**Hand-over after the visit: round two-deck, two-wheel robot chassis, sold as a kit**

The customer is a hobby-electronics brand that sells to schools and beginners and has its kits made under contract. They want 20,000 a year. Pupils of twelve and up build the chassis with a screwdriver and a small spanner, then add their own boards, sensors and four AA cells. These boards change every season. The works of the robot should stay visible from above.

**What it must do**
- Drive and turn on the spot in a maze with lanes 180 mm wide, and pass under its 100 mm arches with nothing on the upper deck.
- Weigh no more than 350 g bare, and carry 0.5 kg placed near the middle of the upper deck.
- Run on 6 V. Each wheel turns at 240 rpm unloaded and gives 0.078 N m stalled. Unloaded ground speed is at least 0.7 m/s.
- Drive loaded through a 40-minute lesson, indoors, on hard, level floors.
- Let software count each wheel's travel in steps of 12 mm or less, using the fork light barriers that they already sell: body 14 x 6.3 mm, gap 5 mm.

**What it must fit**
Their spare drive units and wheels follow the TT format, and ours must interchange with them. The shaft is 5.4 mm with two flats 3.7 mm apart. The drive body is 22.3 mm high and 18.6 mm thick, with two M3 holes 17.5 mm apart, 20 mm from the shaft.

**Price and our own limits**
They expect about EUR 6 ex works, packed. We are a small works for toys and hobby mechanisms. Our moulding presses take nothing over 80 mm across, and we have no hands to build whole robots, so the final build stays with the pupil.

**Design reasoning**

**What the brief comes to in newtons**

With 300 g of chassis and 500 g on top, the floor carries 0.8 x 9.81 = 7.8 N, or about 3.9 N a wheel. Rolling drag of 5% is 0.4 N in all. The hard cases are a stalled wheel, a payload off centre and an uneven floor.

**Decisions**

1. **Turning in the lane: axle in the middle, a caster at each end.** A single caster saves money, but a 0.5 kg payload 25 mm ahead of the axle then tips the nose down. With swivels 39 mm ahead of the axle and 47 mm behind, and 12.5 mm of trail, the rollers never come closer than 26.5 and 34.5 mm. A payload centred within 25 mm of the axle therefore stays between them. The tyres' corners sweep 2 x √(71.5² + 32.5²) = 157 mm.

2. **Keeping the drive wheels on the floor: rollers 1 mm high.** Four rigid contacts at one level would let a small bump unload a tyre. Sprung casters cure that but cost more. I hold the rollers 1 mm above the tyres' plane and let hollow tyres sink under load. The price is a slight lean at rest and a need for flat floors.

3. **Wheel size: 65 mm.** At 240 rpm, 0.7 m/s needs at least 56 mm. A 65 mm wheel gives π x 0.065 x 4 = 0.82 m/s, and 0.078 / 0.0325 = 2.4 N at the rim when stalled.

4. **Drives under the lower deck.** Standing on the deck, the drive bodies would put its underside only about 19 mm above the floor, too low for a caster with a 25 mm roller. Hung below, they put it at 45 mm. Casters 32 mm high then fit on 12 mm spacers. The lower deck is 135 mm across and cut in to 87 mm, which leaves 3 mm beside each tyre.

5. **Motors lengthwise, with a right-angle first stage.** The drive bodies' inner faces are 47.4 mm apart. Two 26 mm motors end to end along the axle need 52 mm. Lengthwise motors need a crown gear, but they leave the space between the drives free for casters, discs and leads.

6. **A 1:48 train on two axes besides the motor's.** A bought 130-size motor runs at 11,500 rpm, and 11,500 / 48 = 240 rpm. The stages are 9:24, 12:36, 16:32 and 12:36 in module 0.5, and all three spur pairs share 12 mm centres.
   - *Torque:* with 10% lost in each mesh, the rotor needs 78 / 48 / 0.9⁴ = 2.5 N mm. At 1.5 A stalled, 0.2 A free and 4 ohm, the motor can give at most (6 - 0.8) / 1,204 x 1.3 = 5.6 N mm.
   - *Teeth:* the last mesh carries 78 / 9 = 8.7 N on 2.3 mm of width, about 23 MPa with a form factor of 0.33.
   - *Materials:* acetal meets PA6 in every mesh, so no teeth run on their own material.

7. **An overhung wheel in plain bearings.** Ball bearings cost more, and speeds this low don't need them. The shaft is two acetal ends joined by a steel spindle, turning in the ABS housing. A wheel load of 3.9 N puts about 8.2 N on the outboard bearing and 4.3 N on the inboard one, or 0.6 and 0.8 MPa. The spindle's 2 mm squares see 78 / (0.208 x 2³) = 47 MPa of shear at stall.

8. **Decks and brackets from one clear sheet.** A 135 mm deck is too big for our presses, and a mould would freeze a hole pattern that changes each season. Laser-cut acrylic needs no tool and shows the works. Polycarbonate is tougher, but costs more and browns under the laser. Everything is 2.5 mm thick, so the four T-shaped motor brackets are cut from the same sheet as the decks.

9. **Hanging the drives without rattle.** Each body is clamped between two brackets by two M3 x 30 bolts. The brackets' heads rest on the deck, and a 2 mm foam pad between body and deck is squeezed to 1.4 mm. The pad takes up play and carries the deck's load into the drive. It also lifts the deck clear: the rear pillars' studs pass 0.55 mm above the motor cans, and without the pad they would run 0.85 mm into them.

10. **Room between the decks: 30 mm pillars.** The tyres rise 17.5 mm above the lower deck. A 20 mm pillar would leave 2.5 mm over them, and a 50 mm one would break the 100 mm height. Thirty leaves 12.5 mm.

11. **Counting travel: 20 slots.** One wheel turn is 204 mm, so 20 slots give 10.2 mm steps. The disc sits on the shaft's inboard end under a cross-shaped window, whose 14.4 mm arm takes the 14 mm barrier.

**How the pieces are made**
- *Laser:* decks and brackets. Slots carry play for the cut and for thick sheet.
- *Injection moulding:* housings, hubs and discs in ABS, gears in acetal and PA6, rollers in PP. At 40,000 of each a year the moulds pay. The widest, the hub, is 54 mm across, against the presses' 80 mm. Moulded walls mostly have 0.5 to 1 degree of draft.
- *Rubber moulding:* hollow tyres, stretched over the rims.
- *Turning:* pillars and spacers from 4.7 mm hexagon brass, each with a stud at one end and a tapped hole at the other.
- *Stamping and pressing:* caster plates, forks and washers in 1 mm steel; PP motor straps.
- *Die cutting:* foam pads.
- *Cold heading:* spindles and king rivets.
- *Bought:* motors, fuses, gear pins, balls, axle rivets, screws and nuts. One M3 x 10 screw serves all twelve deck and caster places.

**Wiring**

The motor tags face inboard. The owner's leads meet in the middle and rise through a 17 mm hole in the lower deck and a 19 mm hole in the upper. A stalled motor turns 6 x 1.5 = 9 W into heat, so each has a resettable fuse that holds 0.5 A. A beginner left to add it could leave it out and burn a hand on the motor, so the works fits it, which adds to the price. It is soldered to the lower tag and glued under the can, whose heat helps to trip it. The owner's leads go to the upper tag and the fuse's free lead. A lead on the lower tag would bypass the fuse, and the kit's instructions warn of that. The kit can't be released until tests on a stalled drive, with fresh and with run-down cells, show that the fuse keeps the can from getting too hot to touch.

**Order of assembly**
1. At the works, press the pin into the gear case and drop in the shaft end with its spindle. Add the crown gear, motor, second, third and output gears, greased.
2. Close the cover with two screws, hook on the strap, glue and solder the fuse in place and push on the disc.
3. Build and rivet the casters; stretch the tyres on.
4. The pupil sticks the pads under the lower deck and fits pillars and spacers.
5. Hang the inner brackets, raise each drive into its pad, add the outer bracket and bolt up.
6. Screw on the casters, push on the wheels and fit the upper deck.

For service, the wheels pull off, and two bolts free a drive.

**Check against the brief**

| Target | Verdict |
|---|---|
| 180 mm lane | met, 157 mm swept |
| 100 mm arches | met, 82.5 mm over the screw heads |
| 350 g | about 300 g estimated; to be weighed |
| 0.5 kg payload | about 2 MPa in the upper deck, against roughly 10 MPa for lasting load on acrylic; the peaks at its slot ends must be worked out; lower deck and tyre sink to be tested |
| 240 rpm, 0.078 N m | torque reached by motor rating without the fuse; to be tested with it, as its resistance takes some of both. Speed will fall a little short: 11,500 / 48 leaves nothing for gear drag or the fuse, so a faster motor or a lower ratio is needed |
| 0.7 m/s | 0.82 m/s at 240 rpm; 206 rpm is enough |
| 40-minute lesson | drag needs about 6 N mm a wheel, or 0.3 A, against 18 N mm at the fuse's 0.5 A; heating to be tested, as a warm fuse holds less. The motors take 2 x 0.3 x 40 / 60 = 0.4 Ah, and an alkaline AA cell holds over 1 Ah |
| 12 mm steps | met, 10.2 mm |
| Light barrier | fits at nominal sizes, with 0.2 mm at each end of the body and 1.15 mm each side of the disc; the thin end gaps are to be tested, and its fixing is left to the owner |
| TT spares | met on shaft (5.4 x 3.7 mm), body (22.3 x 18.6 mm) and holes (17.5 mm apart, 20 mm from the shaft); a spare drive needs its own fuse too |
| Built by pupils | two simple tools; to be tested. The leads need soldering, so the buyer must be asked about an iron |
| Works visible | met, clear decks |
| EUR 6 | not costed, which must be done before release; served by one sheet thickness, plain bearings, shared screws and unsprung casters |

**Weak spots I accept, save the last two**
- With rigid tyres, a step of 1 + 26.5 / 59.5 = 1.45 mm strands the chassis. It is no use on ramps or door strips.
- A heavy payload near the rim can tip it.
- Wheels and discs should push on with about 50 N, but moulding scatter will spread that widely. This stays open: the ribs' grip must be worked out at both ends of the scatter.
- A motor that gives its full 5.6 N mm would more than double the tooth stress at stall, to about 52 MPa, near the yield of moist PA6. The last mesh needs wider teeth, or the drive a torque limit, before release.

design.py (build123d, millimetres) builds the pieces and their assembly, and ends with product, the parts list, where each made piece names the folder of its shop programs. Its other words: bodies: what moves as one, the first standing still; joins: how the copies of a body hold; joints: a tree, each at 0 in the pose drawn; couples: gears, screws, belts and cables; rolls: how it runs on the floor; order: each copy with the way it comes from, and how far; show: about six seconds of the product at work; along: threaded on before the wire is fixed; carries: the load of its use; yearly: how many are made in a year; spec: the ratings, loads, sizes and flows of such a product; drives: what moves each axis; tools: tool points with their payload; tolerances: datums, sizes and fits that matter, by piece. Part 1 of 2:

FILE: design.py
"""Round two-deck, two-wheel robot chassis. +X points to the rear, +Y to the right wheel."""

from functools import cache
from math import acos, atan, cos, degrees, pi, radians, sin, tan

from build123d import *


DRAFT, PIN_DRAFT = 1, 0.6  # degrees, on moulded walls and on core pins and seats
SNUG = 0.05  # play of a close seat
RIB_GRIP, RIB_W, SOCKET_PLAY = 0.1, 1, 0.1  # two facing ribs spring the socket oval, which holds a wheel or disc on its shaft
WHEEL_RIB_L, DISC_RIB_L = 8, 4  # a wheel or a disc goes on and off with about 50 N
PLAY = 0.2  # of a moulded or punched bore on its pin
LEAD_IN = 0.3

# Fasteners, M3 x 0.5
M3, M3_PITCH, M3_CORE, M3_HOLE = 3, 0.5, 2.5, 3.2
M3_HEAD_D, M3_HEAD_H = 5.6, 2.4
NUT_AF, NUT_H, THIN_NUT_H = 5.5, 2.4, 1.5
SCREW_L, BOLT_L = 10, 30

# Pillars and spacers
HEX_AF, PILLAR_L, SPACER_L, SPACER_STUD_L = 4.7, 30, 12, 6
PILLAR_STUD_L = 4.5  # with its thin nut it ends 0.55 above the motor's can
RELIEF_D, RELIEF_L = 2.3, 1.2
TAP_DEPTH, DRILL_DEPTH, DRILL_POINT = 9.8, 10.6, 118
HEX_LAND_D, HEX_CHAMFER, STUD_CHAMFER, MOUTH_D = 4.6, 0.35, 0.4, 3.2
PILLAR_X, PILLAR_Y = 39, 32.5

# Decks and brackets, from one sheet
SHEET, DECK_D = 2.5, 135
WAIST, BAY_X, BAY_FLARE, HORN_R, BAY_R = 43.5, 36.2, 7, 3, 0.5
LOWER_CABLE_D, LOWER_CABLE_X = 17, -17.2
DISC_Y = 16.5  # the middle of each encoder disc, and of the cross window over it
WINDOW_LONG, WINDOW_CROSS = (19.8, 7.2), (8, 14.4)  # takes a fork light barrier up to 14 x 6.3 (EE-SX1041, ITR9608)
OVAL_Y, OVAL_W, OVAL_SIDE_R, OVAL_END_R = 5.7, 4, 2.8, 1.5
LOWER_HOLES = [(-63.5, 0), (-53.5, 0), (-62.5, 14.5), (-39, 14.5), (-54, 19), (-58.5, 22.5), (-53.5, 32), (-47.5, 41.3),
               (51.2, 8), (51.5, 21.5), (58.5, 22.5), (53.5, 32), (47.5, 41.3)]  # for sensors; each on both sides
UPPER_D, UPPER_CABLE_D, SLOT_W = 134, 19, 3.5
MIDDLE_SLOTS = [(-59.5, 42.5), (-53, 42.5), (-38, 42.5), (44.5, 42.5)]  # x, length
RIGHT_SLOTS = [(-24, 20, 56.5), (-14, 20, 56.5), (-1, 20, 56.5), (9.5, 20, 56.5), (19.2, 14.5, 56.5), (32.3, 19, 51.5), (59, 12.5, 22)]  # x, from y, to y
LEFT_SLOTS = [(-24, 20, 56.5), (-14, 29.5, 56.5), (-1, 20, 56.5), (9.5, 20, 56.5), (19.2, 14.5, 56.5), (32.3, 30, 51.5), (59, 12.5, 22)]
BOARD_HOLES = [(25.5, 25.5), (-15.5, -23.5), (32.3, -19.6), (30.5, -24.2)]
RIM_HOLE_X, RIM_HOLE_Y, RIM_HOLE_D = -52.5, 35, 4
STEM_W, STEM_END, STEM_R, TEE_W, TEE_H, TEE_R = 11.2, 4.5, 2, 16, 4.5, 0.5
STEM_PLAY, SHEET_PLAY = 0.2, 0.5  # along a slot, for the cut; across it, also for a cast sheet 10% over its thickness
PAD_X, PAD_L, PAD_W, PAD_R = 15, 21, 18, 1  # the pale pad on each gearbox: self-adhesive microcellular urethane
PAD_T, PAD_SQUEEZE = 2, 0.6  # it presses with 30 N, which holds the brackets' heads down and the gearbox from yawing

# Wheel, about Z with +Z outward and z = 0 in the middle of the tread
WHEEL_D, WHEEL_W, TRACK = 65, 25, 118
PITCHES, LUG_H, LUG_TAPER = 25, 1.1, 10
CROWN_DROP, SHOULDER_R, BLOCK_INSET = 0.3, 3, 0.4
CHEVRON_L, CHEVRON_SKEW, CHEVRON_SPAN = 4.9, 2.9, (0.5, 6)
BLOCK_L, BLOCK_FROM, BLOCK_R = 5.2, 7.4, 0.8
SEAM_W, SEAM_H = 0.4, 0.2  # the ridge round the middle of the tread
TYRE_WALL, TYRE_STRETCH = 1.8, 0.8
RIM_D, RIM_W, LIP_D, LIP_DEPTH, BARREL_D = 52, 24.4, 49, 1, 46.2
BAND_D, BAND_W, INNER_BARREL_D = 53.6, 19.8, 49  # the band keeps the beads apart
RIM_BACK_Z, RIM_BACK_CHAMFER = -11.7, 0.5  # the rim passes the motor bolts' heads by 1
SPOKES, SPOKE_TIP_W, SPOKE_WALL = 5, 5.5, 1.4
FACE_Z, FACE_DROP, SPOKE_BACK_Z = 10, 1.3, 1
GAP_FROM, GAP_ROOT_W, GAP_R = 11.5, 6, 2.5
DISH_D, DISH_DEPTH = 15.4, 4
BOSS_D, BOSS_BORE, BOSS_FLOOR, BOSS_SCREW_D = 8.6, 5, 1.4, 2
GUSSET_T, GUSSET_Z = 1.2, -8
WHEEL_ANGLE, TREAD_ANGLE = 26, 6

# Gear motor: X toward the motor, Z along the output shaft, +Z inboard, z = 0 in the seam
# The sizes are those of the TT gear motor.
CASE_W, CASE_T, NOSE_X, CASE_END_X, NOSE_R, CASE_EDGE_R = 22.3, 18.6, -11.2, 25.5, 3.5, 0.6
CASE_WALL, CASE_FLOOR = 1.2, 1.3
CRADLE_END_X, CRADLE_WALL, CRADLE_PLAY = 35, 1.05, 0.05
TAB_L, TAB_W, TAB_T, TAB_HOLE = 5, 5, 2.6, 2.8
HOOK_X, HOOK_L, HOOK_W, HOOK_H, HOOK_LAND = 30, 3.6, 3, 1.6, 1.2
MOUNT_X, MOUNT_PITCH, MOUNT_HOLE, MOUNT_BOSS_D = 20, 17.5, 3.1, 5.3
KNOB_D, KNOB_H = 4, 2
CLOSE_X, CLOSE_Y, CLOSE_BOSS_D, CLOSE_PILOT, CLOSE_PILOT_L = 22.4, 5.3, 4.4, 1.5, 7.5
CLOSE_D, CLOSE_L, CLOSE_HEAD_D, CLOSE_HEAD_H, CLOSE_SINK = 2, 14, 3.8, 1.66, 1.9
CORING_X, CORING_Y, CORING_D = 23.55, 8.9, 1.5
JOURNAL_L, JOURNAL_BOSS_D = 3, 7.8  # the wheel's bearing, greased
PEG_XY, PEG_D, PEG_H, POST_D, POCKET_R = 8.8, 1.2, 2, 3.3, 0.6
SHAFT_D, SHAFT_AF, SHAFT_OUT, FLAT_L = 5.4, 3.7, 9, 8  # the TT gear motor's two-flat shaft
COLLAR_D, COLLAR_T, SOCKET_HUB_D, SLEEVE_D, SHAFT_VENT_D = 7, 1, 6.4, 4.6, 1.4
SPINDLE_D, SQUARE_AF, SQUARE_L = 2.6, 2, 8
SQUARE_GRIP, SQUARE_R = 0.02, 0.2  # the squares drive and the housing shuts the axle in, so its sockets are barely strained
PIN_D, PIN_L, PIN_FOOT_Z, PIN_SEAT_D, PIN_GRIP = 2, 18, -8, 4.4, 0.02  # pushed in lightly, then shut in between two blind seats
STRAP_T, STRAP_W, STRAP_END_W, STRAP_WEB, STRAP_STEP_X, STRAP_R = 1, 12, 9.4, 3.2, 37, 4.2
STRAP_STEP_L, STRAP_WINDOW_L = 2, 4.6
STRAP_PRELOAD = 0.4  # so much too short, it presses the motor home
DISC_D, DISC_T, DISC_HUB_D = 25, 2.7, 8.4
DISC_SLOTS, DISC_SLOT_W, DISC_SLOT_SPAN = 20, 1.3, (7.4, 11)
MOTOR_Y = 33

# Gear train, 9:24, 12:36, 16:32 and 12:36, which is 1:48
MODULE, PRESSURE_ANGLE, BACKLASH, END_PLAY, ROOT_R = 0.5, 20, 0.1, 0.15, 0.12
MOTOR_TEETH, CROWN_TEETH, SMALL_TEETH, LARGE_TEETH, MID_PINION_TEETH, MID_WHEEL_TEETH = 9, 24, 12, 36, 16, 32
MOTOR_SHIFT, SMALL_SHIFT = 0.2, 0.3
CROWN_Z, CROWN_ROOT_Z, CROWN_TIP_Z, CROWN_SPAN, CROWN_D, CROWN_PINION_Z = -4.3, -3, -1.95, (5.9, 6.9), 14.4, 1.2
CROWN_PLAY, BACKING_T, BACKING_FROM = 0.1, 1, 5  # a rib behind the mesh keeps the crown gear from tilting out of it
SECOND_Z, THIRD_Z, OUTPUT_Z = -1.2, 3.4, 5.4
SECOND_W, THIRD_W, OUTPUT_W = 2, 1.5, 2.3
PINION_X, PINION_L, PINION_BORE, PINION_BORE_TOL = 17.2, 5, 1.99, 0.045  # stretched by only 0.5%; the knurl cuts its own grooves and drives
GATE_R, SCAR_ROOM = 3.2, 0.8  # each compound gear is gated on its back, outside its thrust face, where this much room lets the scar pass

# 130 motor, about Z with the shaft along +Z from the front face
CAN_D, CAN_AF, CAN_L, CAN_EDGE_R, CAN_BOSS_D, CAN_BOSS_H = 20, 15, 20, 1, 6, 1.6
CRIMP_W, CRIMP_L, CRIMP_TAB_W = 4.4, 2, 2
CAP_L, CAP_EDGE_R, CAP_BOSS_D, CAP_BOSS_H, CAP_NOSE_D = 4.5, 1.6, 10, 1.5, 5.8
ROTOR_SHAFT_D, ROTOR_SHAFT_OUT = 2, 8.3
KNURLS, KNURL_D, KNURL_T, KNURL_L = 10, 2.1, 0.15, 4  # the straight knurl under the pinion
TAG_W, TAG_T, TAG_REACH, TAG_HOLE = 2, 0.3, 8.3, 1.1
CAN_WALL, CAP_WALL, BUSH_D, BUSH_L, ROTOR_SLEEVE_D, POLES = 0.6, 1.2, 4.4, 1.6, 3, 3
MAGNET_BORE, MAGNET_ARC, MAGNET_SPAN = 13.6, 96, (-16, -3.5)
STACK_D, STACK_SPAN, SHOE_T, SHOE_GAP, POLE_W, STACK_HUB_D = 12.8, (-14, -5.5), 0.9, 1.6, 2, 4.4
COIL_SPAN, COIL_T, COMMUTATOR_D, COMMUTATOR_SPAN, BRUSH_X = (2.3, 4.7), 1.5, 4, (-23.1, -17), 2.15

# Resettable fuse with radial leads, glued under the can
FUSE_L, FUSE_W, FUSE_T, FUSE_PITCH, FUSE_LEAD_T = 13.7, 7.9, 3.1, 5.1, 0.5
FUSE_Y, FUSE_GLUE_T, FUSE_GLUE_W = 3, 0.2, 5

# Swivel caster, 25 mm roller; z = 0 under the plate, the roller trails toward -X
CASTER_X = {"front": -39, "rear": 47}
ROLLER_LIFT = 1  # above the floor, so that the tyres stay loaded as the chassis sinks; for flat floors only
TRAIL, STEEL = 12.5, 1
PLATE_L, PLATE_W, PLATE_R, PLATE_SCOOP, PLATE_SCOOP_R = 32, 38, 4.5, 2, 22
PLATE_PITCH, PLATE_HOLE = (23, 29), 3.6
RACE_D, RACE_SLOPE, PLATE_RACE_H, PLATE_RACE_R = 18, 32, 2, 1.6
LEDGE_D, LEDGE_H, PRESS_R = 26, 1, 1
BALLS, BALL_D, FORK_RACE_H, FORK_RACE_R = 17, 3, 0.4, 1.6
FORK_D, FORK_W, FORK_NECK_R, FORK_EDGE_R, FORK_BACK, SKIRT_H, SKIRT_X, EYE_R = 27, 19, 1.5, 2.6, 12, 4.5, 4, 4.3
KING_HEAD_D, KING_HEAD_H, KING_D, KING_TAIL_D, KING_SET_D, KING_SET_H, KING_PLAY = 8.5, 1.2, 6, 4.8, 8, 1, 0.3
WASHER_D = 12
ROLLER_D, ROLLER_W, ROLLER_CROWN, ROLLER_EDGE_R, ROLLER_HUB_D = 25, 13, 0.7, 1, 7.4
ROLLER_RIM_BORE, ROLLER_WEB = 19, 3  # cored for even walls
AXLE_D, AXLE_HEAD_D, AXLE_HEAD_H = 3, 5.25, 1.8

# Sizes that follow
LEAN, PIN_LEAN = tan(radians(DRAFT)), tan(radians(PIN_DRAFT))
AXLE_Z = WHEEL_D / 2
DECK_Z = AXLE_Z + CASE_W / 2 + PAD_T - PAD_SQUEEZE
DECK_TOP = DECK_Z + SHEET
UPPER_Z = DECK_TOP + PILLAR_L
BOLT_ZS = [AXLE_Z + s * MOUNT_PITCH / 2 for s in (1, -1)]
INNER_FACE, OUTER_FACE = MOTOR_Y - CASE_T / 2, MOTOR_Y + CASE_T / 2
PILLARS = [(a * PILLAR_X, b * PILLAR_Y) for a in (-1, 1) for b in (-1, 1)]
PLATE_HOLES = [(a * PLATE_PITCH[0] / 2, b * PLATE_PITCH[1] / 2) for a in (-1, 1) for b in (-1, 1)]
SPACERS = [(at + x, y) for at in CASTER_X.values() for x, y in PLATE_HOLES]
PIN_X = MODULE * (SMALL_TEETH + LARGE_TEETH) / 2
ROOM_Z = CASE_T / 2 - CASE_FLOOR
TIP_Z = CASE_T / 2 + SHAFT_OUT
SHOULDER_Z = TIP_Z - FLAT_L
DISC_HUB_H = MOTOR_Y - SHOULDER_Z - DISC_Y - DISC_T / 2
SLEEVE_Z = SECOND_Z - END_PLAY
JOURNAL_Z = CASE_T / 2 - JOURNAL_L
CRADLE_Z = CAN_AF / 2 + CRADLE_PLAY + CRADLE_WALL
STRAP_BACK_X = CASE_END_X + CAN_L + CAP_L + CAP_BOSS_H - STRAP_PRELOAD
BOSS_END_Z = MOTOR_Y + SHOULDER_Z - TRACK / 2
SOCKET_Z = BOSS_END_Z + FLAT_L + LEAD_IN
CASTER_H = DECK_Z - SPACER_L - ROLLER_LIFT
PLATE_Z = DECK_Z - SPACER_L - STEEL
FORK_TOP = PLATE_RACE_H - BALL_D + FORK_RACE_H
ROLLER_Z = STEEL - CASTER_H + ROLLER_D / 2
KING_SEAT = FORK_TOP - 2 * STEEL - KING_PLAY

UP = (Align.CENTER, Align.CENTER, Align.MIN)
DOWN = (Align.CENTER, Align.CENTER, Align.MAX)


def polar(r, angle):
    return r * cos(radians(angle)), r * sin(radians(angle))


def level(z):
    return Plane.XY.offset(z)


def half_section(*points):
    """A section through (radius, z) points, to be revolved about Z."""
    with BuildSketch(Plane.XZ) as section:
        with BuildLine():
            Polyline(*points, close=True)
        make_face()
    return section.sketch


def two_flats(d, across, plane):
    """A circle with two flats that face along Y."""
    with BuildSketch(plane) as shape:
        Circle(d / 2)
        Rectangle(d + 1, across, mode=Mode.INTERSECT)
    return shape.sketch


# ---------------------------------------------------------------- decks and brackets

def make_upper_deck():
    with BuildPart() as deck:
        with BuildSketch():
            Circle(UPPER_D / 2)
            Circle(UPPER_CABLE_D / 2, mode=Mode.SUBTRACT)
            for x, length in MIDDLE_SLOTS:
                with Locations((x, 0)):
                    SlotOverall(length, SLOT_W, rotation=90, mode=Mode.SUBTRACT)
            for side, slots in ((1, RIGHT_SLOTS), (-1, LEFT_SLOTS)):
                for x, start, end in slots:
                    with Locations((x, side * (start + end) / 2)):
                        SlotOverall(end - start, SLOT_W, rotation=90, mode=Mode.SUBTRACT)
            with Locations(*PILLARS, *BOARD_HOLES):
                Circle(M3_HOLE / 2, mode=Mode.SUBTRACT)
            with Locations((RIM_HOLE_X, RIM_HOLE_Y), (RIM_HOLE_X, -RIM_HOLE_Y)):
                Circle(RIM_HOLE_D / 2, mode=Mode.SUBTRACT)
        extrude(amount=SHEET)
    return deck.part


def make_lower_deck():
    flare = BAY_X + (DECK_D / 2 - WAIST) * tan(radians(BAY_FLARE))
    with BuildSketch() as oval:
        with Locations((OVAL_SIDE_R - OVAL_W / 2, 0)):
            Circle(OVAL_SIDE_R)
        with Locations((OVAL_W / 2 - OVAL_SIDE_R, 0)):
            Circle(OVAL_SIDE_R, mode=Mode.INTERSECT)
        fillet(oval.vertices().filter_by(lambda v: abs(v.Y) > 1), OVAL_END_R)
    with BuildPart() as deck:
        with BuildSketch() as plan:
            with Locations(Rot(Z=90)):
                Circle(DECK_D / 2)
            with Locations(Rot(Z=0), Rot(Z=180)):  # wheel bays
                Polygon((-BAY_X, WAIST), (BAY_X, WAIST), (flare, DECK_D / 2), (-flare, DECK_D / 2), align=None, mode=Mode.SUBTRACT)
            fillet(plan.vertices().filter_by(lambda v: abs(v.Y) > WAIST + 1), HORN_R)
            fillet(plan.vertices().filter_by(lambda v: abs(abs(v.Y) - WAIST) < 0.01), BAY_R)
            with Locations((LOWER_CABLE_X, 0)):
                Circle(LOWER_CABLE_D / 2, mode=Mode.SUBTRACT)
            for side in (1, -1):
                with Locations((MOUNT_X, side * (OUTER_FACE + SHEET))):  # notch for the outer bracket
                    Rectangle(STEM_W + STEM_PLAY, 2 * SHEET, mode=Mode.SUBTRACT)
                with Locations((MOUNT_X, side * (INNER_FACE - (SHEET + SHEET_PLAY) / 2))):  # slot for the inner one
                    Rectangle(STEM_W + STEM_PLAY, SHEET + SHEET_PLAY, mode=Mode.SUBTRACT)
                with Locations((0, side * DISC_Y)):
                    Rectangle(*WINDOW_LONG, mode=Mode.SUBTRACT)
                    Rectangle(*WINDOW_CROSS, mode=Mode.SUBTRACT)
                with Locations((0, side * OVAL_Y)):
                    add(oval.sketch, mode=Mode.SUBTRACT)
            with Locations(*PILLARS, *SPACERS, *sorted({(x, side * y) for x, y in LOWER_HOLES for side in (1, -1)})):
                Circle(M3_HOLE / 2, mode=Mode.SUBTRACT)
        extrude(amount=SHEET)
    return deck.part


def make_motor_bracket():
    """Symmetric, so it fits either way round. The origin is in the middle of the shoulders that rest on the deck."""
    with BuildPart() as bracket:
        with BuildSketch() as tee:
            Rectangle(STEM_W, DECK_TOP - min(BOLT_ZS) + STEM_END, align=(Align.CENTER, Align.MAX))
            fillet(tee.vertices().group_by(Axis.Y)[0], STEM_R)
            Rectangle(TEE_W, TEE_H, align=(Align.CENTER, Align.MIN))
            fillet(tee.vertices().group_by(Axis.Y)[-1], TEE_R)
            with Locations(*[(0, z - DECK_TOP) for z in BOLT_ZS]):
                Circle(M3_HOLE / 2, mode=Mode.SUBTRACT)
        extrude(amount=SHEET)
    return bracket.part


def make_motor_pad():
    """Drawn at its free thickness, down from the face that sticks to the deck."""
    with BuildPart() as pad:
        with BuildSketch():
            RectangleRounded(PAD_L, PAD_W, PAD_R)
        extrude(amount=-PAD_T)
    return pad.part


def standoff(length, stud):
    """Hexagon from z = 0 to length, tapped M3 at the top, with an M3 stud below."""
    corner, land, point = HEX_AF / 2 / cos(radians(30)), HEX_LAND_D / 2, M3_CORE / 2 / tan(radians(DRILL_POINT / 2))
    with BuildPart() as post:
        with BuildSketch(level(-stud)):
            RegularPolygon(corner, 6)
        extrude(amount=length + stud)
        revolve(half_section(
            (0, -stud), (M3 / 2 - STUD_CHAMFER, -stud), (M3 / 2, STUD_CHAMFER - stud), (M3 / 2, -RELIEF_L), (RELIEF_D / 2, -RELIEF_L), (RELIEF_D / 2, 0),
            (land, 0), (land + 2 * HEX_CHAMFER, HEX_CHAMFER), (land + 2 * HEX_CHAMFER, length - HEX_CHAMFER), (land, length),
            (MOUTH_D / 2, length), (M3 / 2, length - (MOUTH_D - M3) / 2), (M3 / 2, length - TAP_DEPTH), (M3_CORE / 2, length - TAP_DEPTH),
            (M3_CORE / 2, length - DRILL_DEPTH), (0, length - DRILL_DEPTH - point)), Axis.Z, mode=Mode.INTERSECT)
    return post.part


def make_pillar():
    return standoff(PILLAR_L, PILLAR_STUD_L)


def make_spacer():
    return standoff(SPACER_L, SPACER_STUD_L)


# ---------------------------------------------------------------- wheel

def tyre_section(radius, half_width, shoulder, bore):
    with BuildSketch(Plane.XZ) as section:
        with BuildLine():
            ThreePointArc((radius - CROWN_DROP, -half_width), (radius, 0), (radius - CROWN_DROP, half_width))
            Polyline((radius - CROWN_DROP, half_width), (bore, half_width), (bore, -half_width), (radius - CROWN_DROP, -half_width))
        make_face()
        fillet(section.vertices().group_by(Axis.X)[-1], shoulder)
    return section.sketch


@cache
def tread_pitch():
    """Two chevron lugs and two shoulder blocks, standing along +X."""
    inner, outer = CHEVRON_SPAN
    with BuildPart() as lugs:
        with BuildSketch(Plane.YZ.offset(WHEEL_D / 2 - LUG_H - TYRE_WALL / 2)):
            Polygon(((CHEVRON_L - CHEVRON_SKEW) / 2, inner), ((CHEVRON_L + CHEVRON_SKEW) / 2, outer),
                    ((CHEVRON_SKEW - CHEVRON_L) / 2, outer), (-(CHEVRON_SKEW + CHEVRON_L) / 2, inner), align=None)
        extrude(amount=2 * LUG_H, taper=LUG_TAPER)
        with BuildSketch(Plane.YZ.offset(WHEEL_D / 2 - LUG_H - SHOULDER_R)):
            with Locations((0, BLOCK_FROM + WHEEL_W / 4)):
                RectangleRounded(BLOCK_L, WHEEL_W / 2, BLOCK_R)
        extrude(amount=2 * LUG_H + SHOULDER_R)
        revolve(tyre_section(WHEEL_D / 2, WHEEL_W / 2 - BLOCK_INSET, SHOULDER_R - LUG_H, RIM_D / 2), Axis.Z, mode=Mode.INTERSECT)
        mirror(about=Plane.XY)
    return lugs.part


@cache
def tyre_room():
    """The hollow of the tyre, and its bore."""
    with BuildPart() as room:
        revolve(tyre_section(WHEEL_D / 2 - LUG_H - TYRE_WALL, BAND_W / 2 + 0.1, SHOULDER_R / 2, 0), Axis.Z)
        Cylinder(RIM_D / 2 - TYRE_STRETCH, WHEEL_W)
    return room.part


def make_tyre():
    with BuildPart() as tyre:
        revolve(tyre_section(WHEEL_D / 2 - LUG_H, WHEEL_W / 2, SHOULDER_R, RIM_D / 2 - TYRE_STRETCH), Axis.Z)
        chamfer(tyre.edges().filter_by(GeomType.CIRCLE).filter_by(lambda e: abs(e.radius - RIM_D / 2 + TYRE_STRETCH) < 0.01), 2 * LEAD_IN)
        Cylinder(WHEEL_D / 2 - LUG_H + SEAM_H, SEAM_W)
        with PolarLocations(0, PITCHES):
            add(tread_pitch())
        add(tyre_room(), mode=Mode.SUBTRACT)
    return tyre.part


def spoke_gap(grow, radius, plane):
    """The opening between two spokes, about +X, grown all round and cut off at that radius."""
    tip_x, tip_y = polar(BARREL_D / 2, 180 / SPOKES - degrees(SPOKE_TIP_W / BARREL_D))
    far = (2 * tip_x - GAP_FROM, 2 * tip_y - GAP_ROOT_W / 2)
    with BuildSketch(plane) as gap:
        Polygon((GAP_FROM, -GAP_ROOT_W / 2), (far[0], -far[1]), far, (GAP_FROM, GAP_ROOT_W / 2), align=None)
        fillet(gap.vertices().group_by(Axis.X)[0], GAP_R)
        if grow:
            offset(amount=grow)
        with Locations(Rot(Z=180)):
            Circle(radius, mode=Mode.INTERSECT)
    return gap.sketch


def make_wheel_hub():
    top, band, dish, floor = RIM_W / 2, BAND_W / 2, DISH_D / 2, FACE_Z - DISH_DEPTH
    under, lip, mid = floor - SPOKE_WALL, RIM_W / 2 - LIP_DEPTH, SPOKE_WALL / 2
    barrel, seat = BARREL_D / 2 - (lip - SPOKE_BACK_Z) * LEAN, RIM_D / 2 - (top - band) * LEAN
    with BuildPart() as collar:  # the wall round one opening
        extrude(spoke_gap(SPOKE_WALL, barrel + 1, level(FACE_Z)), amount=SPOKE_BACK_Z - FACE_Z, taper=DRAFT / 2)
        revolve(half_section((0, SPOKE_BACK_Z), (RIM_D / 2, SPOKE_BACK_Z), (RIM_D / 2, FACE_Z - FACE_DROP - mid), (0, FACE_Z - mid)), Axis.Z, mode=Mode.INTERSECT)
    with BuildPart() as opening:
        extrude(spoke_gap(0, BARREL_D / 2 + 1, level(lip)), amount=SPOKE_BACK_Z - lip, taper=DRAFT)
        revolve(half_section((0, SPOKE_BACK_Z), (barrel, SPOKE_BACK_Z), (BARREL_D / 2, lip), (0, lip)), Axis.Z, mode=Mode.INTERSECT)
    with BuildPart() as gusset:
        with BuildSketch(level(under + 0.5)):
            with Locations(((BOSS_D / 2 + dish) / 2, 0)):
                Rectangle(dish - BOSS_D / 2 + 2, GUSSET_T)
        extrude(amount=GUSSET_Z - under, taper=DRAFT / 2)
        revolve(half_section((0, GUSSET_Z), (BOSS_D / 2 - 0.5, GUSSET_Z), (dish + mid, under), (dish + mid, floor), (0, floor)), Axis.Z, mode=Mode.INTERSECT)
    with BuildPart() as hub:
        revolve(half_section(  # rim, face and boss
            (LIP_D / 2, top), (seat - LEAD_IN, top), (seat, top - LEAD_IN), (RIM_D / 2, band), (BAND_D / 2, band),
            (BAND_D / 2 - PIN_LEAN * BAND_W, -band), (RIM_D / 2, -band), (seat, RIM_BACK_Z + LEAD_IN), (seat - LEAD_IN, RIM_BACK_Z),
            (INNER_BARREL_D / 2 + RIM_BACK_CHAMFER, RIM_BACK_Z), (INNER_BARREL_D / 2, RIM_BACK_Z + RIM_BACK_CHAMFER),
            (INNER_BARREL_D / 2 - (top + SPOKE_BACK_Z) * LEAN, SPOKE_BACK_Z), (barrel + 0.5, SPOKE_BACK_Z), (barrel + 0.5 - FACE_Z * LEAN, FACE_Z - FACE_DROP - SPOKE_WALL),
            (dish + SPOKE_WALL, FACE_Z - SPOKE_WALL), (dish + SPOKE_WALL - DISH_DEPTH * LEAN, under), (BOSS_D / 2 + PIN_LEAN * (under - BOSS_END_Z), under),
            (BOSS_D / 2, BOSS_END_Z), (BOSS_SCREW_D / 2, BOSS_END_Z), (BOSS_SCREW_D / 2, SOCKET_Z + BOSS_FLOOR), (BOSS_BORE / 2, SOCKET_Z + BOSS_FLOOR),
            (BOSS_BORE / 2 + (floor - SOCKET_Z) * LEAN, floor), (dish - DISH_DEPTH * LEAN, floor), (dish, FACE_Z), (GAP_FROM, FACE_Z),
            (BARREL_D / 2 - (lip - FACE_Z + FACE_DROP) * LEAN, FACE_Z - FACE_DROP), (BARREL_D / 2, lip), (LIP_D / 2 - LIP_DEPTH * LEAN, lip)), Axis.Z)
        with PolarLocations(0, SPOKES, start_angle=180 / SPOKES):
            add(collar.part)
            add(opening.part, mode=Mode.SUBTRACT)
        with PolarLocations(0, SPOKES):
            add(gusset.part)
        add(shaft_socket(BOSS_END_Z, SOCKET_Z, WHEEL_RIB_L), mode=Mode.SUBTRACT)
    return hub.part


def shaft_socket(mouth, end, rib_length):
    """The push fit on the TT motor's 5.4 two-flat shaft: the flats drive, two ribs on the round sides hold, and a taper leads in to them."""
    d, across, lead = SHAFT_D + SOCKET_PLAY, SHAFT_AF + SOCKET_PLAY, end - mouth - rib_length
    with BuildPart() as socket:
        extrude(two_flats(d, across, level(mouth)), amount=end - mouth)
        with BuildSketch(level(end)):
            Rectangle(d + RIB_W, RIB_W)
        extrude(amount=-rib_length, mode=Mode.SUBTRACT)
        extrude(two_flats(SHAFT_D - RIB_GRIP, SHAFT_AF, level(mouth)), amount=end - mouth)
        extrude(two_flats(d + LEAD_IN, across + LEAD_IN, level(mouth)), amount=lead, taper=degrees(atan((LEAD_IN + SOCKET_PLAY) / 2 / lead)))
    return socket.part


def make_encoder_disc():
    """z = 0 is the hub's face, which stops on the shaft's shoulder."""
    top, (inner, outer) = DISC_HUB_H + DISC_T, DISC_SLOT_SPAN
    with BuildPart() as disc:
        revolve(half_section((0, 0), (DISC_HUB_D / 2, 0), (DISC_HUB_D / 2 + DISC_HUB_H * LEAN, DISC_HUB_H), (DISC_D / 2 - DISC_T * LEAN, DISC_HUB_H), (DISC_D / 2, top), (0, top)), Axis.Z)
        fillet(disc.edges().filter_by(GeomType.CIRCLE).group_by(Axis.Z)[1].sort_by(SortBy.RADIUS)[0], DISC_T / 4)
        with BuildSketch(level(DISC_HUB_H)):
            with PolarLocations((inner + outer) / 2, DISC_SLOTS):
                Rectangle(outer - inner, DISC_SLOT_W)
        extrude(amount=DISC_T, mode=Mode.SUBTRACT)
        add(shaft_socket(0, top, DISC_RIB_L), mode=Mode.SUBTRACT)
    return disc.part


# ---------------------------------------------------------------- gears

def tooth_half_angle(teeth, shift, r):
    """Half the angle, in radians, that an involute tooth takes up at radius r."""
    pitch_r, alpha = MODULE * teeth / 2, radians(PRESSURE_ANGLE)
    thickness = MODULE * (pi / 2 + 2 * shift * tan(alpha)) - BACKLASH / 2
    there = acos(min(1, pitch_r * cos(alpha) / r))
    return thickness / (2 * pitch_r) + tan(alpha) - alpha - tan(there) + there


def spur(teeth, shift, z, gap_first=False):
    """A gear's outline at height z, with a tooth (or a gap) on +X."""
    pitch_r = MODULE * teeth / 2
    root, tip = pitch_r - MODULE * (1.25 - shift), pitch_r + MODULE * (1 + shift)
    foot = root + ROOT_R
    start = max(foot, pitch_r * cos(radians(PRESSURE_ANGLE)))
    flank = (start, 0.6 * start + 0.4 * tip, tip)

    def at(k, side, r):
        return polar(r, (k + gap_first / 2) * 360 / teeth + side * degrees(tooth_half_angle(teeth, shift, r)))

    with BuildSketch(level(z)) as gear:
        with BuildLine():
            for k in range(teeth):
                for side in (-1, 1):
                    ThreePointArc(*(at(k, side, r) for r in flank))
                    if start > foot:
                        Line(at(k, side, foot), at(k, side, start))
                Line(at(k, -1, tip), at(k, 1, tip))
                ThreePointArc(at(k, 1, foot), at(k + 0.5, 0, root), at(k + 1, -1, foot))
        make_face()
    return gear.sketch


def bore(d, bottom, top):
    """A through bore with a lead-in at its lower end."""
    return half_section((0, bottom), (d / 2 + LEAD_IN, bottom), (d / 2, bottom + LEAD_IN), (d / 2, top), (0, top))


def crown_tooth_section(radius):
    """The crown tooth that fits the motor pinion at that distance from the crown's axis."""
    rolling = radius * MOTOR_TEETH / CROWN_TEETH
    slope = tan(acos(MODULE * MOTOR_TEETH / 2 * cos(radians(PRESSURE_ANGLE)) / rolling))
    half = rolling * (pi / MOTOR_TEETH - tooth_half_angle(MOTOR_TEETH, MOTOR_SHIFT, rolling)) - BACKLASH
    foot, tip = (half - slope * (z + rolling) for z in (CROWN_ROOT_Z, CROWN_TIP_Z))
    with BuildSketch(Plane.YZ.offset(radius)) as section:
        Polygon((-foot, CROWN_ROOT_Z), (foot, CROWN_ROOT_Z), (tip, CROWN_TIP_Z), (-tip, CROWN_TIP_Z), align=None)
    return section.sketch


def make_motor_pinion():
    with BuildPart() as pinion:
        extrude(spur(MOTOR_TEETH, MOTOR_SHIFT, 0), amount=PINION_L)
        revolve(bore(PINION_BORE, 0, PINION_L), Axis.Z, mode=Mode.SUBTRACT)
    return pinion.part


def make_crown_gear():
    with BuildPart() as tooth:
        loft([crown_tooth_section(r) for r in CROWN_SPAN], ruled=True)
    with BuildPart() as gear:
        with BuildSketch(level(CROWN_Z)):
            Circle(CROWN_D / 2)
        extrude(amount=CROWN_ROOT_Z - CROWN_Z)
        with PolarLocations(0, CROWN_TEETH, start_angle=180 / CROWN_TEETH):
            add(tooth.part)
        extrude(spur(SMALL_TEETH, SMALL_SHIFT, CROWN_ROOT_Z, gap_first=True), amount=CROWN_PINION_Z - CROWN_ROOT_Z)
        with BuildSketch(level(CROWN_PINION_Z)):  # carries the third gear above the motor pinion
            Circle(SLEEVE_D / 2)
        extrude(amount=THIRD_Z - END_PLAY - CROWN_PINION_Z)
        revolve(bore(PIN_D + PLAY, CROWN_Z, THIRD_Z), Axis.Z, mode=Mode.SUBTRACT)
    return gear.part


def make_second_gear():
    with BuildPart() as gear:
        extrude(spur(LARGE_TEETH, -SMALL_SHIFT, SECOND_Z), amount=SECOND_W)
        extrude(spur(MID_PINION_TEETH, 0, SECOND_Z + SECOND_W, gap_first=True), amount=OUTPUT_Z - END_PLAY - SECOND_Z - SECOND_W)
        revolve(bore(SPINDLE_D + PLAY, SECOND_Z, OUTPUT_Z), Axis.Z, mode=Mode.SUBTRACT)
    return gear.part


def make_third_gear():
    with BuildPart() as gear:
        extrude(spur(MID_WHEEL_TEETH, 0, THIRD_Z), amount=THIRD_W)
        extrude(spur(SMALL_TEETH, SMALL_SHIFT, THIRD_Z + THIRD_W, gap_first=True), amount=ROOM_Z - END_PLAY - THIRD_Z - THIRD_W)
        revolve(bore(PIN_D + PLAY, THIRD_Z, ROOM_Z), Axis.Z, mode=Mode.SUBTRACT)
    return gear.part


def output_shaft(mouth, bearing):
    """Collar, journal from z = bearing and two-flat end along +Z, and the socket for the spindle's square from z = mouth."""
    with BuildPart() as shaft:
        with BuildSketch(level(bearing - END_PLAY)):
            Circle(COLLAR_D / 2)
        extrude(amount=-COLLAR_T)
        with BuildSketch(level(bearing - END_PLAY)):
            Circle(SHAFT_D / 2)
        extrude(amount=SHOULDER_Z - bearing + END_PLAY)
        extrude(two_flats(SHAFT_D, SHAFT_AF, level(SHOULDER_Z)), amount=FLAT_L)
        chamfer(shaft.edges().group_by(Axis.Z)[-1], LEAD_IN)
    with BuildPart() as socket:
        with BuildSketch(level(mouth)):
            RectangleRounded(SQUARE_AF - SQUARE_GRIP, SQUARE_AF - SQUARE_GRIP, SQUARE_R)
        extrude(amount=SQUARE_L + LEAD_IN)
        with BuildSketch(level(mouth)):
            Circle(SHAFT_VENT_D / 2)
        extrude(amount=TIP_Z - mouth)
    return shaft.part, socket.part


def make_output_gear():
    shaft, socket = output_shaft(OUTPUT_Z, ROOM_Z)
    with BuildPart() as gear:
        extrude(spur(LARGE_TEETH, -SMALL_SHIFT, OUTPUT_Z), amount=OUTPUT_W)
        add(shaft)
        add(socket, mode=Mode.SUBTRACT)
    return gear.part


def make_wheel_shaft():
    """Drawn along +Z; it points outboard in the gearbox."""
    shaft, socket = output_shaft(-SLEEVE_Z, JOURNAL_Z)
    with BuildPart() as end:
        add(shaft)
        with BuildSketch(level(JOURNAL_Z - END_PLAY - COLLAR_T)):  # the hub round the socket
            Circle(SOCKET_HUB_D / 2)
        extrude(amount=END_PLAY + COLLAR_T - JOURNAL_Z - SLEEVE_Z + SCAR_ROOM, taper=DRAFT)
        with BuildSketch(level(-SLEEVE_Z)):  # the second gear rests on this land
            Circle(SLEEVE_D / 2)
        extrude(amount=SCAR_ROOM)
        add(socket, mode=Mode.SUBTRACT)
    return end.part


def make_spindle():
    with BuildPart() as spindle:
        with BuildSketch(level(SLEEVE_Z)):
            Circle(SPINDLE_D / 2)
        extrude(amount=OUTPUT_Z - SLEEVE_Z)
        with BuildSketch(level(SLEEVE_Z - SQUARE_L)):
            Rectangle(SQUARE_AF, SQUARE_AF)
        extrude(amount=OUTPUT_Z - SLEEVE_Z + 2 * SQUARE_L)
        low, high = SLEEVE_Z - SQUARE_L, OUTPUT_Z + SQUARE_L
        revolve(half_section((0, low), (SQUARE_AF / 2 - 0.1, low), (SPINDLE_D / 2, low + 2 * LEAD_IN), (SPINDLE_D / 2, high - 2 * LEAD_IN),
                             (SQUARE_AF / 2 - 0.1, high), (0, high)), Axis.Z, mode=Mode.INTERSECT)
    return spindle.part


# ---------------------------------------------------------------- gearbox housing

MOUNTS = [(MOUNT_X, s * MOUNT_PITCH / 2) for s in (1, -1)]
CLOSERS = [(CLOSE_X, s * CLOSE_Y) for s in (1, -1)]
PEGS = [(-PEG_XY, s * PEG_XY) for s in (1, -1)]


def core_pin(d, length):
    """A cored hole from the seam up, d across at its far end."""
    with BuildPart() as hole:
        Cone(d / 2 + PIN_LEAN * length, d / 2, length, align=UP)
    return hole.part


@cache
def housing_outside():
    """One half of the housing before it is hollowed, from the seam up to +Z."""
    with BuildPart() as half:
        with BuildSketch() as plan:
            with Locations(((NOSE_X + CASE_END_X) / 2, 0)):
                Rectangle(CASE_END_X - NOSE_X, CASE_W)
            fillet(plan.vertices().group_by(Axis.X)[0], NOSE_R)
        extrude(amount=CASE_T / 2, taper=DRAFT / 2)
        fillet(half.edges().group_by(Axis.Z)[-1].filter_by(lambda e: e.center().X < CASE_END_X - 1), CASE_EDGE_R)
        with BuildSketch(Plane.YZ.offset(CASE_END_X - CASE_WALL / 2)):  # motor cradle
            Circle(CAN_D / 2 + CRADLE_PLAY + CRADLE_WALL)
            Rectangle(2 * CAN_D, CRADLE_Z, align=(Align.CENTER, Align.MIN), mode=Mode.INTERSECT)
        extrude(amount=CRADLE_END_X - CASE_END_X + CASE_WALL / 2)
        split(bisect_by=Plane((CRADLE_END_X, 0, 0), z_dir=(-1, 0, -LEAN)))
        with BuildSketch(Plane.XZ):  # hook for the strap, ramped toward the motor's end
            Polygon((HOOK_X, CRADLE_Z), (HOOK_X + HOOK_L, CRADLE_Z), (HOOK_X + HOOK_LAND, CRADLE_Z + HOOK_H), (HOOK_X, CRADLE_Z + HOOK_H), align=None)
        extrude(amount=HOOK_W / 2, both=True)
    return half.part


@cache
def housing_half():
    """What case and cover share: gear room, motor cradle and mounting holes."""
    x0, x1, y1 = NOSE_X + CASE_WALL, CASE_END_X - CASE_WALL, CASE_W / 2 - CASE_WALL
    with BuildPart() as bed:
        extrude(two_flats(CAN_D + 2 * CRADLE_PLAY, CAN_AF + 2 * CRADLE_PLAY, Plane.YZ.offset(x1)), amount=CAN_L)
        split(bisect_by=Plane((CASE_END_X, 0, CAN_AF / 2 - CAN_EDGE_R), z_dir=(1, 0, -PIN_LEAN)))
    with BuildPart() as half:
        add(housing_outside())
        with BuildSketch():  # gear room
            with Locations(((x0 + x1) / 2, 0)):
                Rectangle(x1 - x0, 2 * y1)
            for places, d in ((MOUNTS, MOUNT_BOSS_D), (CLOSERS, CLOSE_BOSS_D), (PEGS, POST_D)):
                for x, y in places:  # each boss is joined fully to its corner
                    with Locations((x + CASE_W / 2 * (1 if x > 0 else -1), y + CASE_W / 2 * (1 if y > 0 else -1))):
                        RectangleRounded(CASE_W + d, CASE_W + d, d / 2, mode=Mode.SUBTRACT)
        extrude(amount=ROOM_Z, taper=DRAFT / 2, mode=Mode.SUBTRACT)
        fillet(half.edges(Select.LAST).group_by(Axis.Z)[-1], POCKET_R / 2)
        add(bed.part, mode=Mode.SUBTRACT)
        with BuildSketch(Plane.YZ.offset(x1 - LEAD_IN)):  # pilots the motor's bearing boss
            Circle(CAN_BOSS_D / 2 + CRADLE_PLAY)
        extrude(amount=2 * CASE_WALL, mode=Mode.SUBTRACT)
        with Locations(*MOUNTS):
            add(core_pin(MOUNT_HOLE, CASE_T / 2), mode=Mode.SUBTRACT)
        with Locations((CORING_X, CORING_Y), (CORING_X, -CORING_Y)):  # keeps the corners' walls even
            add(core_pin(CORING_D, ROOM_Z), mode=Mode.SUBTRACT)
    return half.part


def make_gear_case():
    """The outboard half. Drawn with its outside toward +Z."""
    with BuildPart() as case:
        add(housing_half())
        with BuildSketch(level(-TAB_T / 2)):  # nose tab, unused on this chassis
            with Locations((NOSE_X - SNUG - TAB_L / 2, 0)):
                RectangleRounded(TAB_L, TAB_W, POCKET_R)
        extrude(amount=TAB_T)
        with Locations((NOSE_X, 0, 0)):
            Box(CASE_WALL * 1.5, TAB_W, TAB_T / 2, align=UP)
        with Locations((NOSE_X - TAB_L / 2, 0, 0)):
            Cylinder(TAB_HOLE / 2, TAB_T, mode=Mode.SUBTRACT)
        with Locations(*PEGS):
            Cylinder(PEG_D / 2, PEG_H, align=DOWN)
        chamfer(case.edges().group_by(Axis.Z)[0], LEAD_IN)
        with BuildSketch(level(ROOM_Z)):  # seat of the gear pin, and the crown gear's backing rib
            with Locations((PIN_X, 0)):
                Circle(PIN_SEAT_D / 2)
                Rectangle(CROWN_SPAN[1], BACKING_T, align=(Align.MIN, Align.CENTER))
        extrude(amount=CROWN_PLAY - CROWN_Z - ROOM_Z, taper=DRAFT / 2)
        with BuildSketch(level(CROWN_PLAY - CROWN_Z)):  # the rib is relieved where the gear's gate scar passes
            with Locations((PIN_X, 0)):
                Circle(BACKING_FROM)
                Circle(PIN_SEAT_D / 2, mode=Mode.SUBTRACT)
        extrude(amount=SCAR_ROOM, mode=Mode.SUBTRACT)
        with BuildSketch(level(ROOM_Z)):  # the wheel's bearing
            Circle(JOURNAL_BOSS_D / 2)
        extrude(amount=JOURNAL_Z - ROOM_Z, taper=DRAFT)
        revolve(bore(SHAFT_D + PLAY, JOURNAL_Z, CASE_T / 2), Axis.Z, mode=Mode.SUBTRACT)
        with Locations((PIN_X, 0, 0)):
            Cylinder((PIN_D - PIN_GRIP) / 2, -PIN_FOOT_Z, align=UP, mode=Mode.SUBTRACT)
        with Locations(*CLOSERS):
            add(core_pin(CLOSE_PILOT, CLOSE_PILOT_L), mode=Mode.SUBTRACT)
    return case.part


def make_gear_cover():
    """The inboard half."""
    seat = CASE_T / 2 - CLOSE_SINK
    with BuildPart() as cover:
        add(housing_half())
        revolve(bore(SHAFT_D + PLAY, ROOM_Z, CASE_T / 2), Axis.Z, mode=Mode.SUBTRACT)
        with Locations((PIN_X, 0, CASE_T / 2)):  # locating knob, which holds the pin's other end
            Cylinder(KNOB_D / 2, KNOB_H, align=UP)
        chamfer(cover.edges().group_by(Axis.Z)[-1], LEAD_IN)
        with Locations((PIN_X, 0, 0)):
            Cylinder((PIN_D + SNUG) / 2, PIN_FOOT_Z + PIN_L + LEAD_IN, align=UP, mode=Mode.SUBTRACT)
        with Locations(*PEGS):
            Cylinder((PEG_D + PLAY / 2) / 2, PEG_H + LEAD_IN, align=UP, mode=Mode.SUBTRACT)
        with BuildSketch(level(seat - 1)):  # wall round the screws' heads
            with Locations(*CLOSERS):
                Circle(CLOSE_HEAD_D / 2 + CRADLE_WALL)
        extrude(amount=ROOM_Z - seat + 1)
        with Locations(*CLOSERS):
            add(core_pin(CLOSE_D + PLAY, seat), mode=Mode.SUBTRACT)
        with BuildSketch(level(seat)):
            with Locations(*CLOSERS):
                Circle((CLOSE_HEAD_D + PLAY) / 2)
        extrude(amount=CLOSE_SINK, mode=Mode.SUBTRACT)
        with Locations(*MOUNTS):
            add(core_pin(MOUNT_HOLE, CASE_T / 2), mode=Mode.SUBTRACT)
    return cover.part


def strap_arm(plane=Plane.XY):
    """One arm of the strap in plan, up to the motor's end."""
    start, end = HOOK_X - STRAP_WEB, STRAP_BACK_X + STRAP_T
    with BuildSketch(plane) as arm:
        Polygon((start, -STRAP_END_W / 2), (STRAP_STEP_X, -STRAP_END_W / 2), (STRAP_STEP_X + STRAP_STEP_L, -STRAP_W / 2), (end, -STRAP_W / 2),
                (end, STRAP_W / 2), (STRAP_STEP_X + STRAP_STEP_L, STRAP_W / 2), (STRAP_STEP_X, STRAP_END_W / 2), (start, STRAP_END_W / 2), align=None)
        fillet(arm.vertices().group_by(Axis.X)[0], STRAP_WEB)
        with Locations((HOOK_X, 0)):
            Rectangle(STRAP_WINDOW_L, HOOK_W + PLAY / 2, align=(Align.MIN, Align.CENTER), mode=Mode.SUBTRACT)
    return arm.sketch


def make_motor_strap():
    with BuildPart() as strap:
        with BuildSketch(Plane.XZ):
            with Locations((CASE_END_X, 0)):
                RectangleRounded(2 * (STRAP_BACK_X + STRAP_T - CASE_END_X), 2 * (CRADLE_Z + STRAP_T), STRAP_R + STRAP_T)
                RectangleRounded(2 * (STRAP_BACK_X - CASE_END_X), 2 * CRADLE_Z, STRAP_R, mode=Mode.SUBTRACT)
        extrude(amount=STRAP_W / 2, both=True)
        extrude(strap_arm(), amount=CASE_T, both=True, mode=Mode.INTERSECT)
        with BuildSketch(Plane.YZ.offset(STRAP_BACK_X)):
            Circle((CAP_NOSE_D + PLAY) / 2)
        extrude(amount=STRAP_T, mode=Mode.SUBTRACT)
    return strap.part


# ---------------------------------------------------------------- the bought motor; its tags lie on +Y

TAG_Z = -CAN_L - TAG_W
MOTOR_BACK = -CAN_L - CAP_L - CAP_BOSS_H
FUSE_Z = TAG_Z + FUSE_PITCH / 2  # one lead lies on the tag, the other is free

def crimp_notches():
    with BuildPart() as notches:
        with BuildSketch(Plane.YZ):
            with GridLocations((CRIMP_W + CRIMP_TAB_W) / 2, 1, 2, 1):
                with Locations((0, -CAN_L)):
                    SlotOverall(2 * CRIMP_L, (CRIMP_W - CRIMP_TAB_W) / 2, rotation=90)
        extrude(amount=CAN_D, both=True)
    return notches.part


def make_motor_can():
    with BuildPart() as can:
        extrude(two_flats(CAN_D, CAN_AF, Plane.XY), amount=-CAN_L)
        fillet(can.edges().group_by(Axis.Z)[-1], CAN_EDGE_R)
        Cylinder(CAN_BOSS_D / 2, CAN_BOSS_H, align=UP)
        extrude(two_flats(CAN_D - 2 * CAN_WALL, CAN_AF - 2 * CAN_WALL, level(-CAN_WALL)), amount=-CAN_L, mode=Mode.SUBTRACT)
        Cylinder(BUSH_D / 2, 2 * CAN_BOSS_H, mode=Mode.SUBTRACT)
        add(crimp_notches(), mode=Mode.SUBTRACT)
    return can.part


def make_motor_magnet():
    with BuildPart() as magnet:
        with BuildSketch(level(MAGNET_SPAN[0])):
            Circle(CAN_D / 2 - CAN_WALL)
            Circle(MAGNET_BORE / 2, mode=Mode.SUBTRACT)
            Polygon((0, 0), polar(CAN_D, -MAGNET_ARC / 2), polar(CAN_D, MAGNET_ARC / 2), align=None, mode=Mode.INTERSECT)
            Rectangle(CAN_D, CAN_AF - 2 * CAN_WALL, mode=Mode.INTERSECT)
        extrude(amount=MAGNET_SPAN[1] - MAGNET_SPAN[0])
    return magnet.part


def make_motor_brush():
    """A leaf that lies on the commutator, bent over the cap's flat into a solder tag."""
    with BuildPart() as brush:
        with BuildSketch(Plane.XZ.offset(-CAN_AF / 2)) as tag:
            with Locations((BRUSH_X - TAG_T / 2, TAG_Z)):
                Rectangle(TAG_REACH - BRUSH_X, TAG_W, align=(Align.MIN, Align.CENTER))
            fillet(tag.vertices().group_by(Axis.X)[-1], TAG_W * 0.45)
            with Locations((TAG_REACH - TAG_W * 0.75, TAG_Z)):
                SlotOverall(1.6 * TAG_HOLE, TAG_HOLE, mode=Mode.SUBTRACT)
        extrude(amount=-TAG_T)
        with Locations((BRUSH_X, CAN_AF / 2, TAG_Z)):
            Box(TAG_T, CAN_AF / 2 + COMMUTATOR_D / 4, TAG_W, align=(Align.CENTER, Align.MAX, Align.CENTER))
    return brush.part


def make_motor_cap():
    with BuildPart() as cap:
        extrude(two_flats(CAN_D, CAN_AF, level(-CAN_L)), amount=-CAP_L)
        fillet(cap.edges().group_by(Axis.Z)[0], CAP_EDGE_R)
        extrude(two_flats(CAN_D - 2 * CAN_WALL, CAN_AF - 2 * CAN_WALL, level(-CAN_L)), amount=CRIMP_L + 0.5)
        with Locations((0, 0, -CAN_L - CAP_L)):
            Cylinder(CAP_BOSS_D / 2, CAP_BOSS_H, align=DOWN)
            fillet(cap.edges().group_by(Axis.Z)[0], CAP_BOSS_H / 3)
            Cylinder(CAP_NOSE_D / 2, CAP_BOSS_H + STRAP_T, align=DOWN)
        extrude(two_flats(CAN_D - 2 * (CAN_WALL + CAP_WALL), CAN_AF - 2 * (CAN_WALL + CAP_WALL), level(CAP_WALL - CAN_L - CAP_L)), amount=CAN_L, mode=Mode.SUBTRACT)
        with Locations((0, 0, MOTOR_BACK)):
            Cylinder(BUSH_D / 2, CAN_L, align=UP, mode=Mode.SUBTRACT)
            Cylinder(ROTOR_SHAFT_D / 2 + LEAD_IN, STRAP_T, align=DOWN, mode=Mode.SUBTRACT)
        with Locations((CAN_D / 2, 0, -CAN_L), (-CAN_D / 2, 0, -CAN_L)):  # grooves for the can's tabs
            Box(2 * CAN_WALL, CRIMP_W, CAP_L, align=DOWN, mode=Mode.SUBTRACT)
        with Locations((BRUSH_X, CAN_AF / 2, TAG_Z), (-BRUSH_X, CAN_AF / 2, TAG_Z)):
            Box(TAG_T, CAN_AF / 2, TAG_W, mode=Mode.SUBTRACT)
    return cap.part


def make_motor_bush():
    with BuildPart() as bush:
        Cylinder(BUSH_D / 2, BUSH_L, align=UP)
        Cylinder((ROTOR_SHAFT_D + SNUG) / 2, BUSH_L, align=UP, mode=Mode.SUBTRACT)
    return bush.part


def make_motor_rotor():
    """Knurled shaft, three-pole stack and commutator."""
    with BuildPart() as rotor:
        with BuildSketch(level(STACK_SPAN[0])):
            Circle(STACK_D / 2)
            Circle(STACK_D / 2 - SHOE_T, mode=Mode.SUBTRACT)
            with PolarLocations(STACK_D / 2, POLES, start_angle=180 / POLES):
                Rectangle(STACK_D / 2, SHOE_GAP, mode=Mode.SUBTRACT)
            with PolarLocations((STACK_D - SHOE_T) / 4, POLES):
                Rectangle((STACK_D - SHOE_T) / 2, POLE_W)
            Circle(STACK_HUB_D / 2)
        extrude(amount=STACK_SPAN[1] - STACK_SPAN[0])
        for d, low, high in ((ROTOR_SHAFT_D, MOTOR_BACK - STRAP_T / 2, ROTOR_SHAFT_OUT), (COMMUTATOR_D, *COMMUTATOR_SPAN),
                             (ROTOR_SLEEVE_D, MOTOR_BACK + BUSH_L + END_PLAY, CAN_BOSS_H - BUSH_L - END_PLAY)):
            with Locations((0, 0, low)):
                Cylinder(d / 2, high - low, align=UP)
        with BuildSketch(level(ROTOR_SHAFT_OUT - LEAD_IN)):
            with PolarLocations(KNURL_D / 2 - KNURL_T, KNURLS):
                RegularPolygon(KNURL_T, 4)
        extrude(amount=-KNURL_L)
    return rotor.part


def make_motor_winding():
    """Three coils, and their ends on the way to the commutator."""
    length = STACK_SPAN[1] - STACK_SPAN[0]
    with BuildPart() as coil:
        with BuildSketch(Plane.YZ.offset(COIL_SPAN[0])):
            with Locations((0, sum(STACK_SPAN) / 2)):
                RectangleRounded(POLE_W + 2 * COIL_T, length + 2 * COIL_T, COIL_T)
                Rectangle(POLE_W, length, mode=Mode.SUBTRACT)
        extrude(amount=COIL_SPAN[1] - COIL_SPAN[0])
    with BuildPart() as winding:
        with PolarLocations(0, POLES):
            add(coil.part)
        with BuildSketch(level(COMMUTATOR_SPAN[1])):
            Circle(COIL_SPAN[0] + COIL_T / 3)
            Circle(ROTOR_SLEEVE_D / 2, mode=Mode.SUBTRACT)
        extrude(amount=STACK_SPAN[0] - COIL_T / 2 - COMMUTATOR_SPAN[1])
    return winding.part


def make_motor_fuse():
    """Drawn with its glue, at the tag on +X. Both leads are bent alike, so it fits either motor."""
    face, tip, bend = CAN_AF / 2 + TAG_T, STRAP_W / 2 + 2 * PLAY, TAG_REACH + 2 * LEAD_IN
    middle, foot, half = CAN_D / 2 + FUSE_GLUE_T + FUSE_T / 2, FUSE_Y - FUSE_LEAD_T, FUSE_LEAD_T / 2
    with BuildPart() as fuse:
        with Locations((CAN_D / 2 + FUSE_GLUE_T, FUSE_Y, FUSE_Z)):
            Box(FUSE_T, FUSE_L, FUSE_W, align=(Align.MIN, Align.MAX, Align.CENTER))
        with Locations((CAN_D / 2, 0, FUSE_Z)):  # the glue, shaped by the can
            Box(1, FUSE_GLUE_W, FUSE_GLUE_W)
        Cylinder(CAN_D / 2, CAN_L + CAP_L, align=DOWN, mode=Mode.SUBTRACT)
        for z in (TAG_Z, TAG_Z + FUSE_PITCH):
            with BuildSketch(level(z)):
                Polygon((tip, face), (bend, face), (middle - half, foot), (middle + half, foot), (bend + half, face + FUSE_LEAD_T), (tip, face + FUSE_LEAD_T), align=None)
            extrude(amount=half, both=True)
    return fuse.part


# ---------------------------------------------------------------- caster

@cache
def plate_sheet(reach=PLATE_W):
    """The plate's sheet as pressed: a flat middle, the raceway, a ledge round it and the flange."""
    slope = tan(radians(RACE_SLOPE))
    apex = PLATE_RACE_H + PLATE_RACE_R * (1 / cos(radians(RACE_SLOPE)) - 1)
    corners = [(RACE_D / 2 - apex / slope, 0, PRESS_R + STEEL), (RACE_D / 2, apex, PLATE_RACE_R), (RACE_D / 2 + (apex - LEDGE_H) / slope, LEDGE_H, PRESS_R + STEEL),
               (LEDGE_D / 2, LEDGE_H, PRESS_R), (LEDGE_D / 2 + LEDGE_H / slope, 0, PRESS_R + STEEL)]
    with BuildPart() as sheet:
        with BuildSketch(Plane.XZ):
            with BuildLine():
                FilletPolyline((0, 0), *[c[:2] for c in corners], (reach, 0), radius=[c[2] for c in corners])
                offset(amount=STEEL, side=Side.LEFT)
            make_face()
        revolve(axis=Axis.Z)
    return sheet.part


def plate_outline():
    with BuildSketch() as outline:
        RectangleRounded(PLATE_L, PLATE_W, PLATE_R)
        with GridLocations(1, PLATE_W + 2 * (PLATE_SCOOP_R - PLATE_SCOOP), 1, 2):
            Circle(PLATE_SCOOP_R, mode=Mode.SUBTRACT)
        fillet(outline.vertices().filter_by(lambda v: abs(v.X) < PLATE_L / 2 - PLATE_R - 0.1 and abs(v.Y) > PLATE_W / 2 - 0.01), PLATE_R)
    return outline.sketch


def make_caster_plate():
    with BuildPart() as plate:
        extrude(plate_outline(), amount=STEEL + PLATE_RACE_H + 1)
        add(plate_sheet(), mode=Mode.INTERSECT)
        Cylinder((KING_TAIL_D + PLAY / 2) / 2, 2 * STEEL, mode=Mode.SUBTRACT)
        with Locations(*PLATE_HOLES):
            Cylinder(PLATE_HOLE / 2, 2 * STEEL, mode=Mode.SUBTRACT)
    return plate.part


def fork_form(inset, depth=CASTER_H):
    """The fork's outside (inset 0) or inside (inset STEEL) before its rim is trimmed."""
    top, groove = FORK_TOP - inset, FORK_RACE_R + inset
    apex = FORK_RACE_H + groove * (1 / cos(radians(RACE_SLOPE)) - 1)
    half = apex / tan(radians(RACE_SLOPE))
    with BuildPart() as form:
        with BuildSketch(level(top)) as plan:
            with Locations(Rot(Z=180)):
                Circle(FORK_D / 2 - inset)
            Rectangle(FORK_D, FORK_W - 2 * inset, align=(Align.MAX, Align.CENTER))
            fillet(plan.vertices().filter_by(lambda v: -FORK_D / 2 < v.X < 0), FORK_NECK_R + inset)
        extrude(amount=inset - depth)
        fillet(form.edges().group_by(Axis.Z)[-1].filter_by(lambda e: e.center().X > 0.1 - FORK_D), FORK_EDGE_R - inset)
        with BuildSketch(Plane.XZ) as race:
            Polygon((RACE_D / 2 - half, top), (RACE_D / 2, top - apex), (RACE_D / 2 + half, top), align=None)
            fillet(race.vertices().sort_by(Axis.Y)[0], groove)
        revolve(axis=Axis.Z, mode=Mode.SUBTRACT)
    return form.part


def fork_side():
    """The fork seen along its axle."""
    with BuildSketch(Plane.XZ) as side:
        with BuildLine():
            eye = CenterArc((-TRAIL, ROLLER_Z), EYE_R, 170, 155)
            Polyline(eye @ 1, (SKIRT_X, FORK_TOP - SKIRT_H), (FORK_D, FORK_TOP - SKIRT_H), (FORK_D, 0), (-FORK_BACK, 0), (-FORK_BACK, FORK_TOP - SKIRT_H), eye @ 0)
        make_face()
        fillet(side.vertices().filter_by(lambda v: abs(v.Y - FORK_TOP + SKIRT_H) < 0.01 and v.X < FORK_D / 2), 2 * EYE_R)
    return side.sketch


def make_caster_fork():
    with BuildPart() as fork:
        add(fork_form(0))
        add(fork_form(STEEL), mode=Mode.SUBTRACT)
        extrude(fork_side(), amount=FORK_D, both=True, mode=Mode.INTERSECT)
        Cylinder((KING_D + PLAY) / 2, 4 * STEEL, align=DOWN, mode=Mode.SUBTRACT)
        with Locations((-TRAIL, 0, ROLLER_Z)):
            Cylinder((AXLE_D + PLAY / 2) / 2, FORK_D, rotation=(90, 0, 0), mode=Mode.SUBTRACT)
    return fork.part


def make_caster_washer():
    with BuildPart() as washer:
        with BuildSketch():
            Circle(WASHER_D / 2)
            Circle((KING_D + PLAY) / 2, mode=Mode.SUBTRACT)
        extrude(amount=STEEL)
    return washer.part
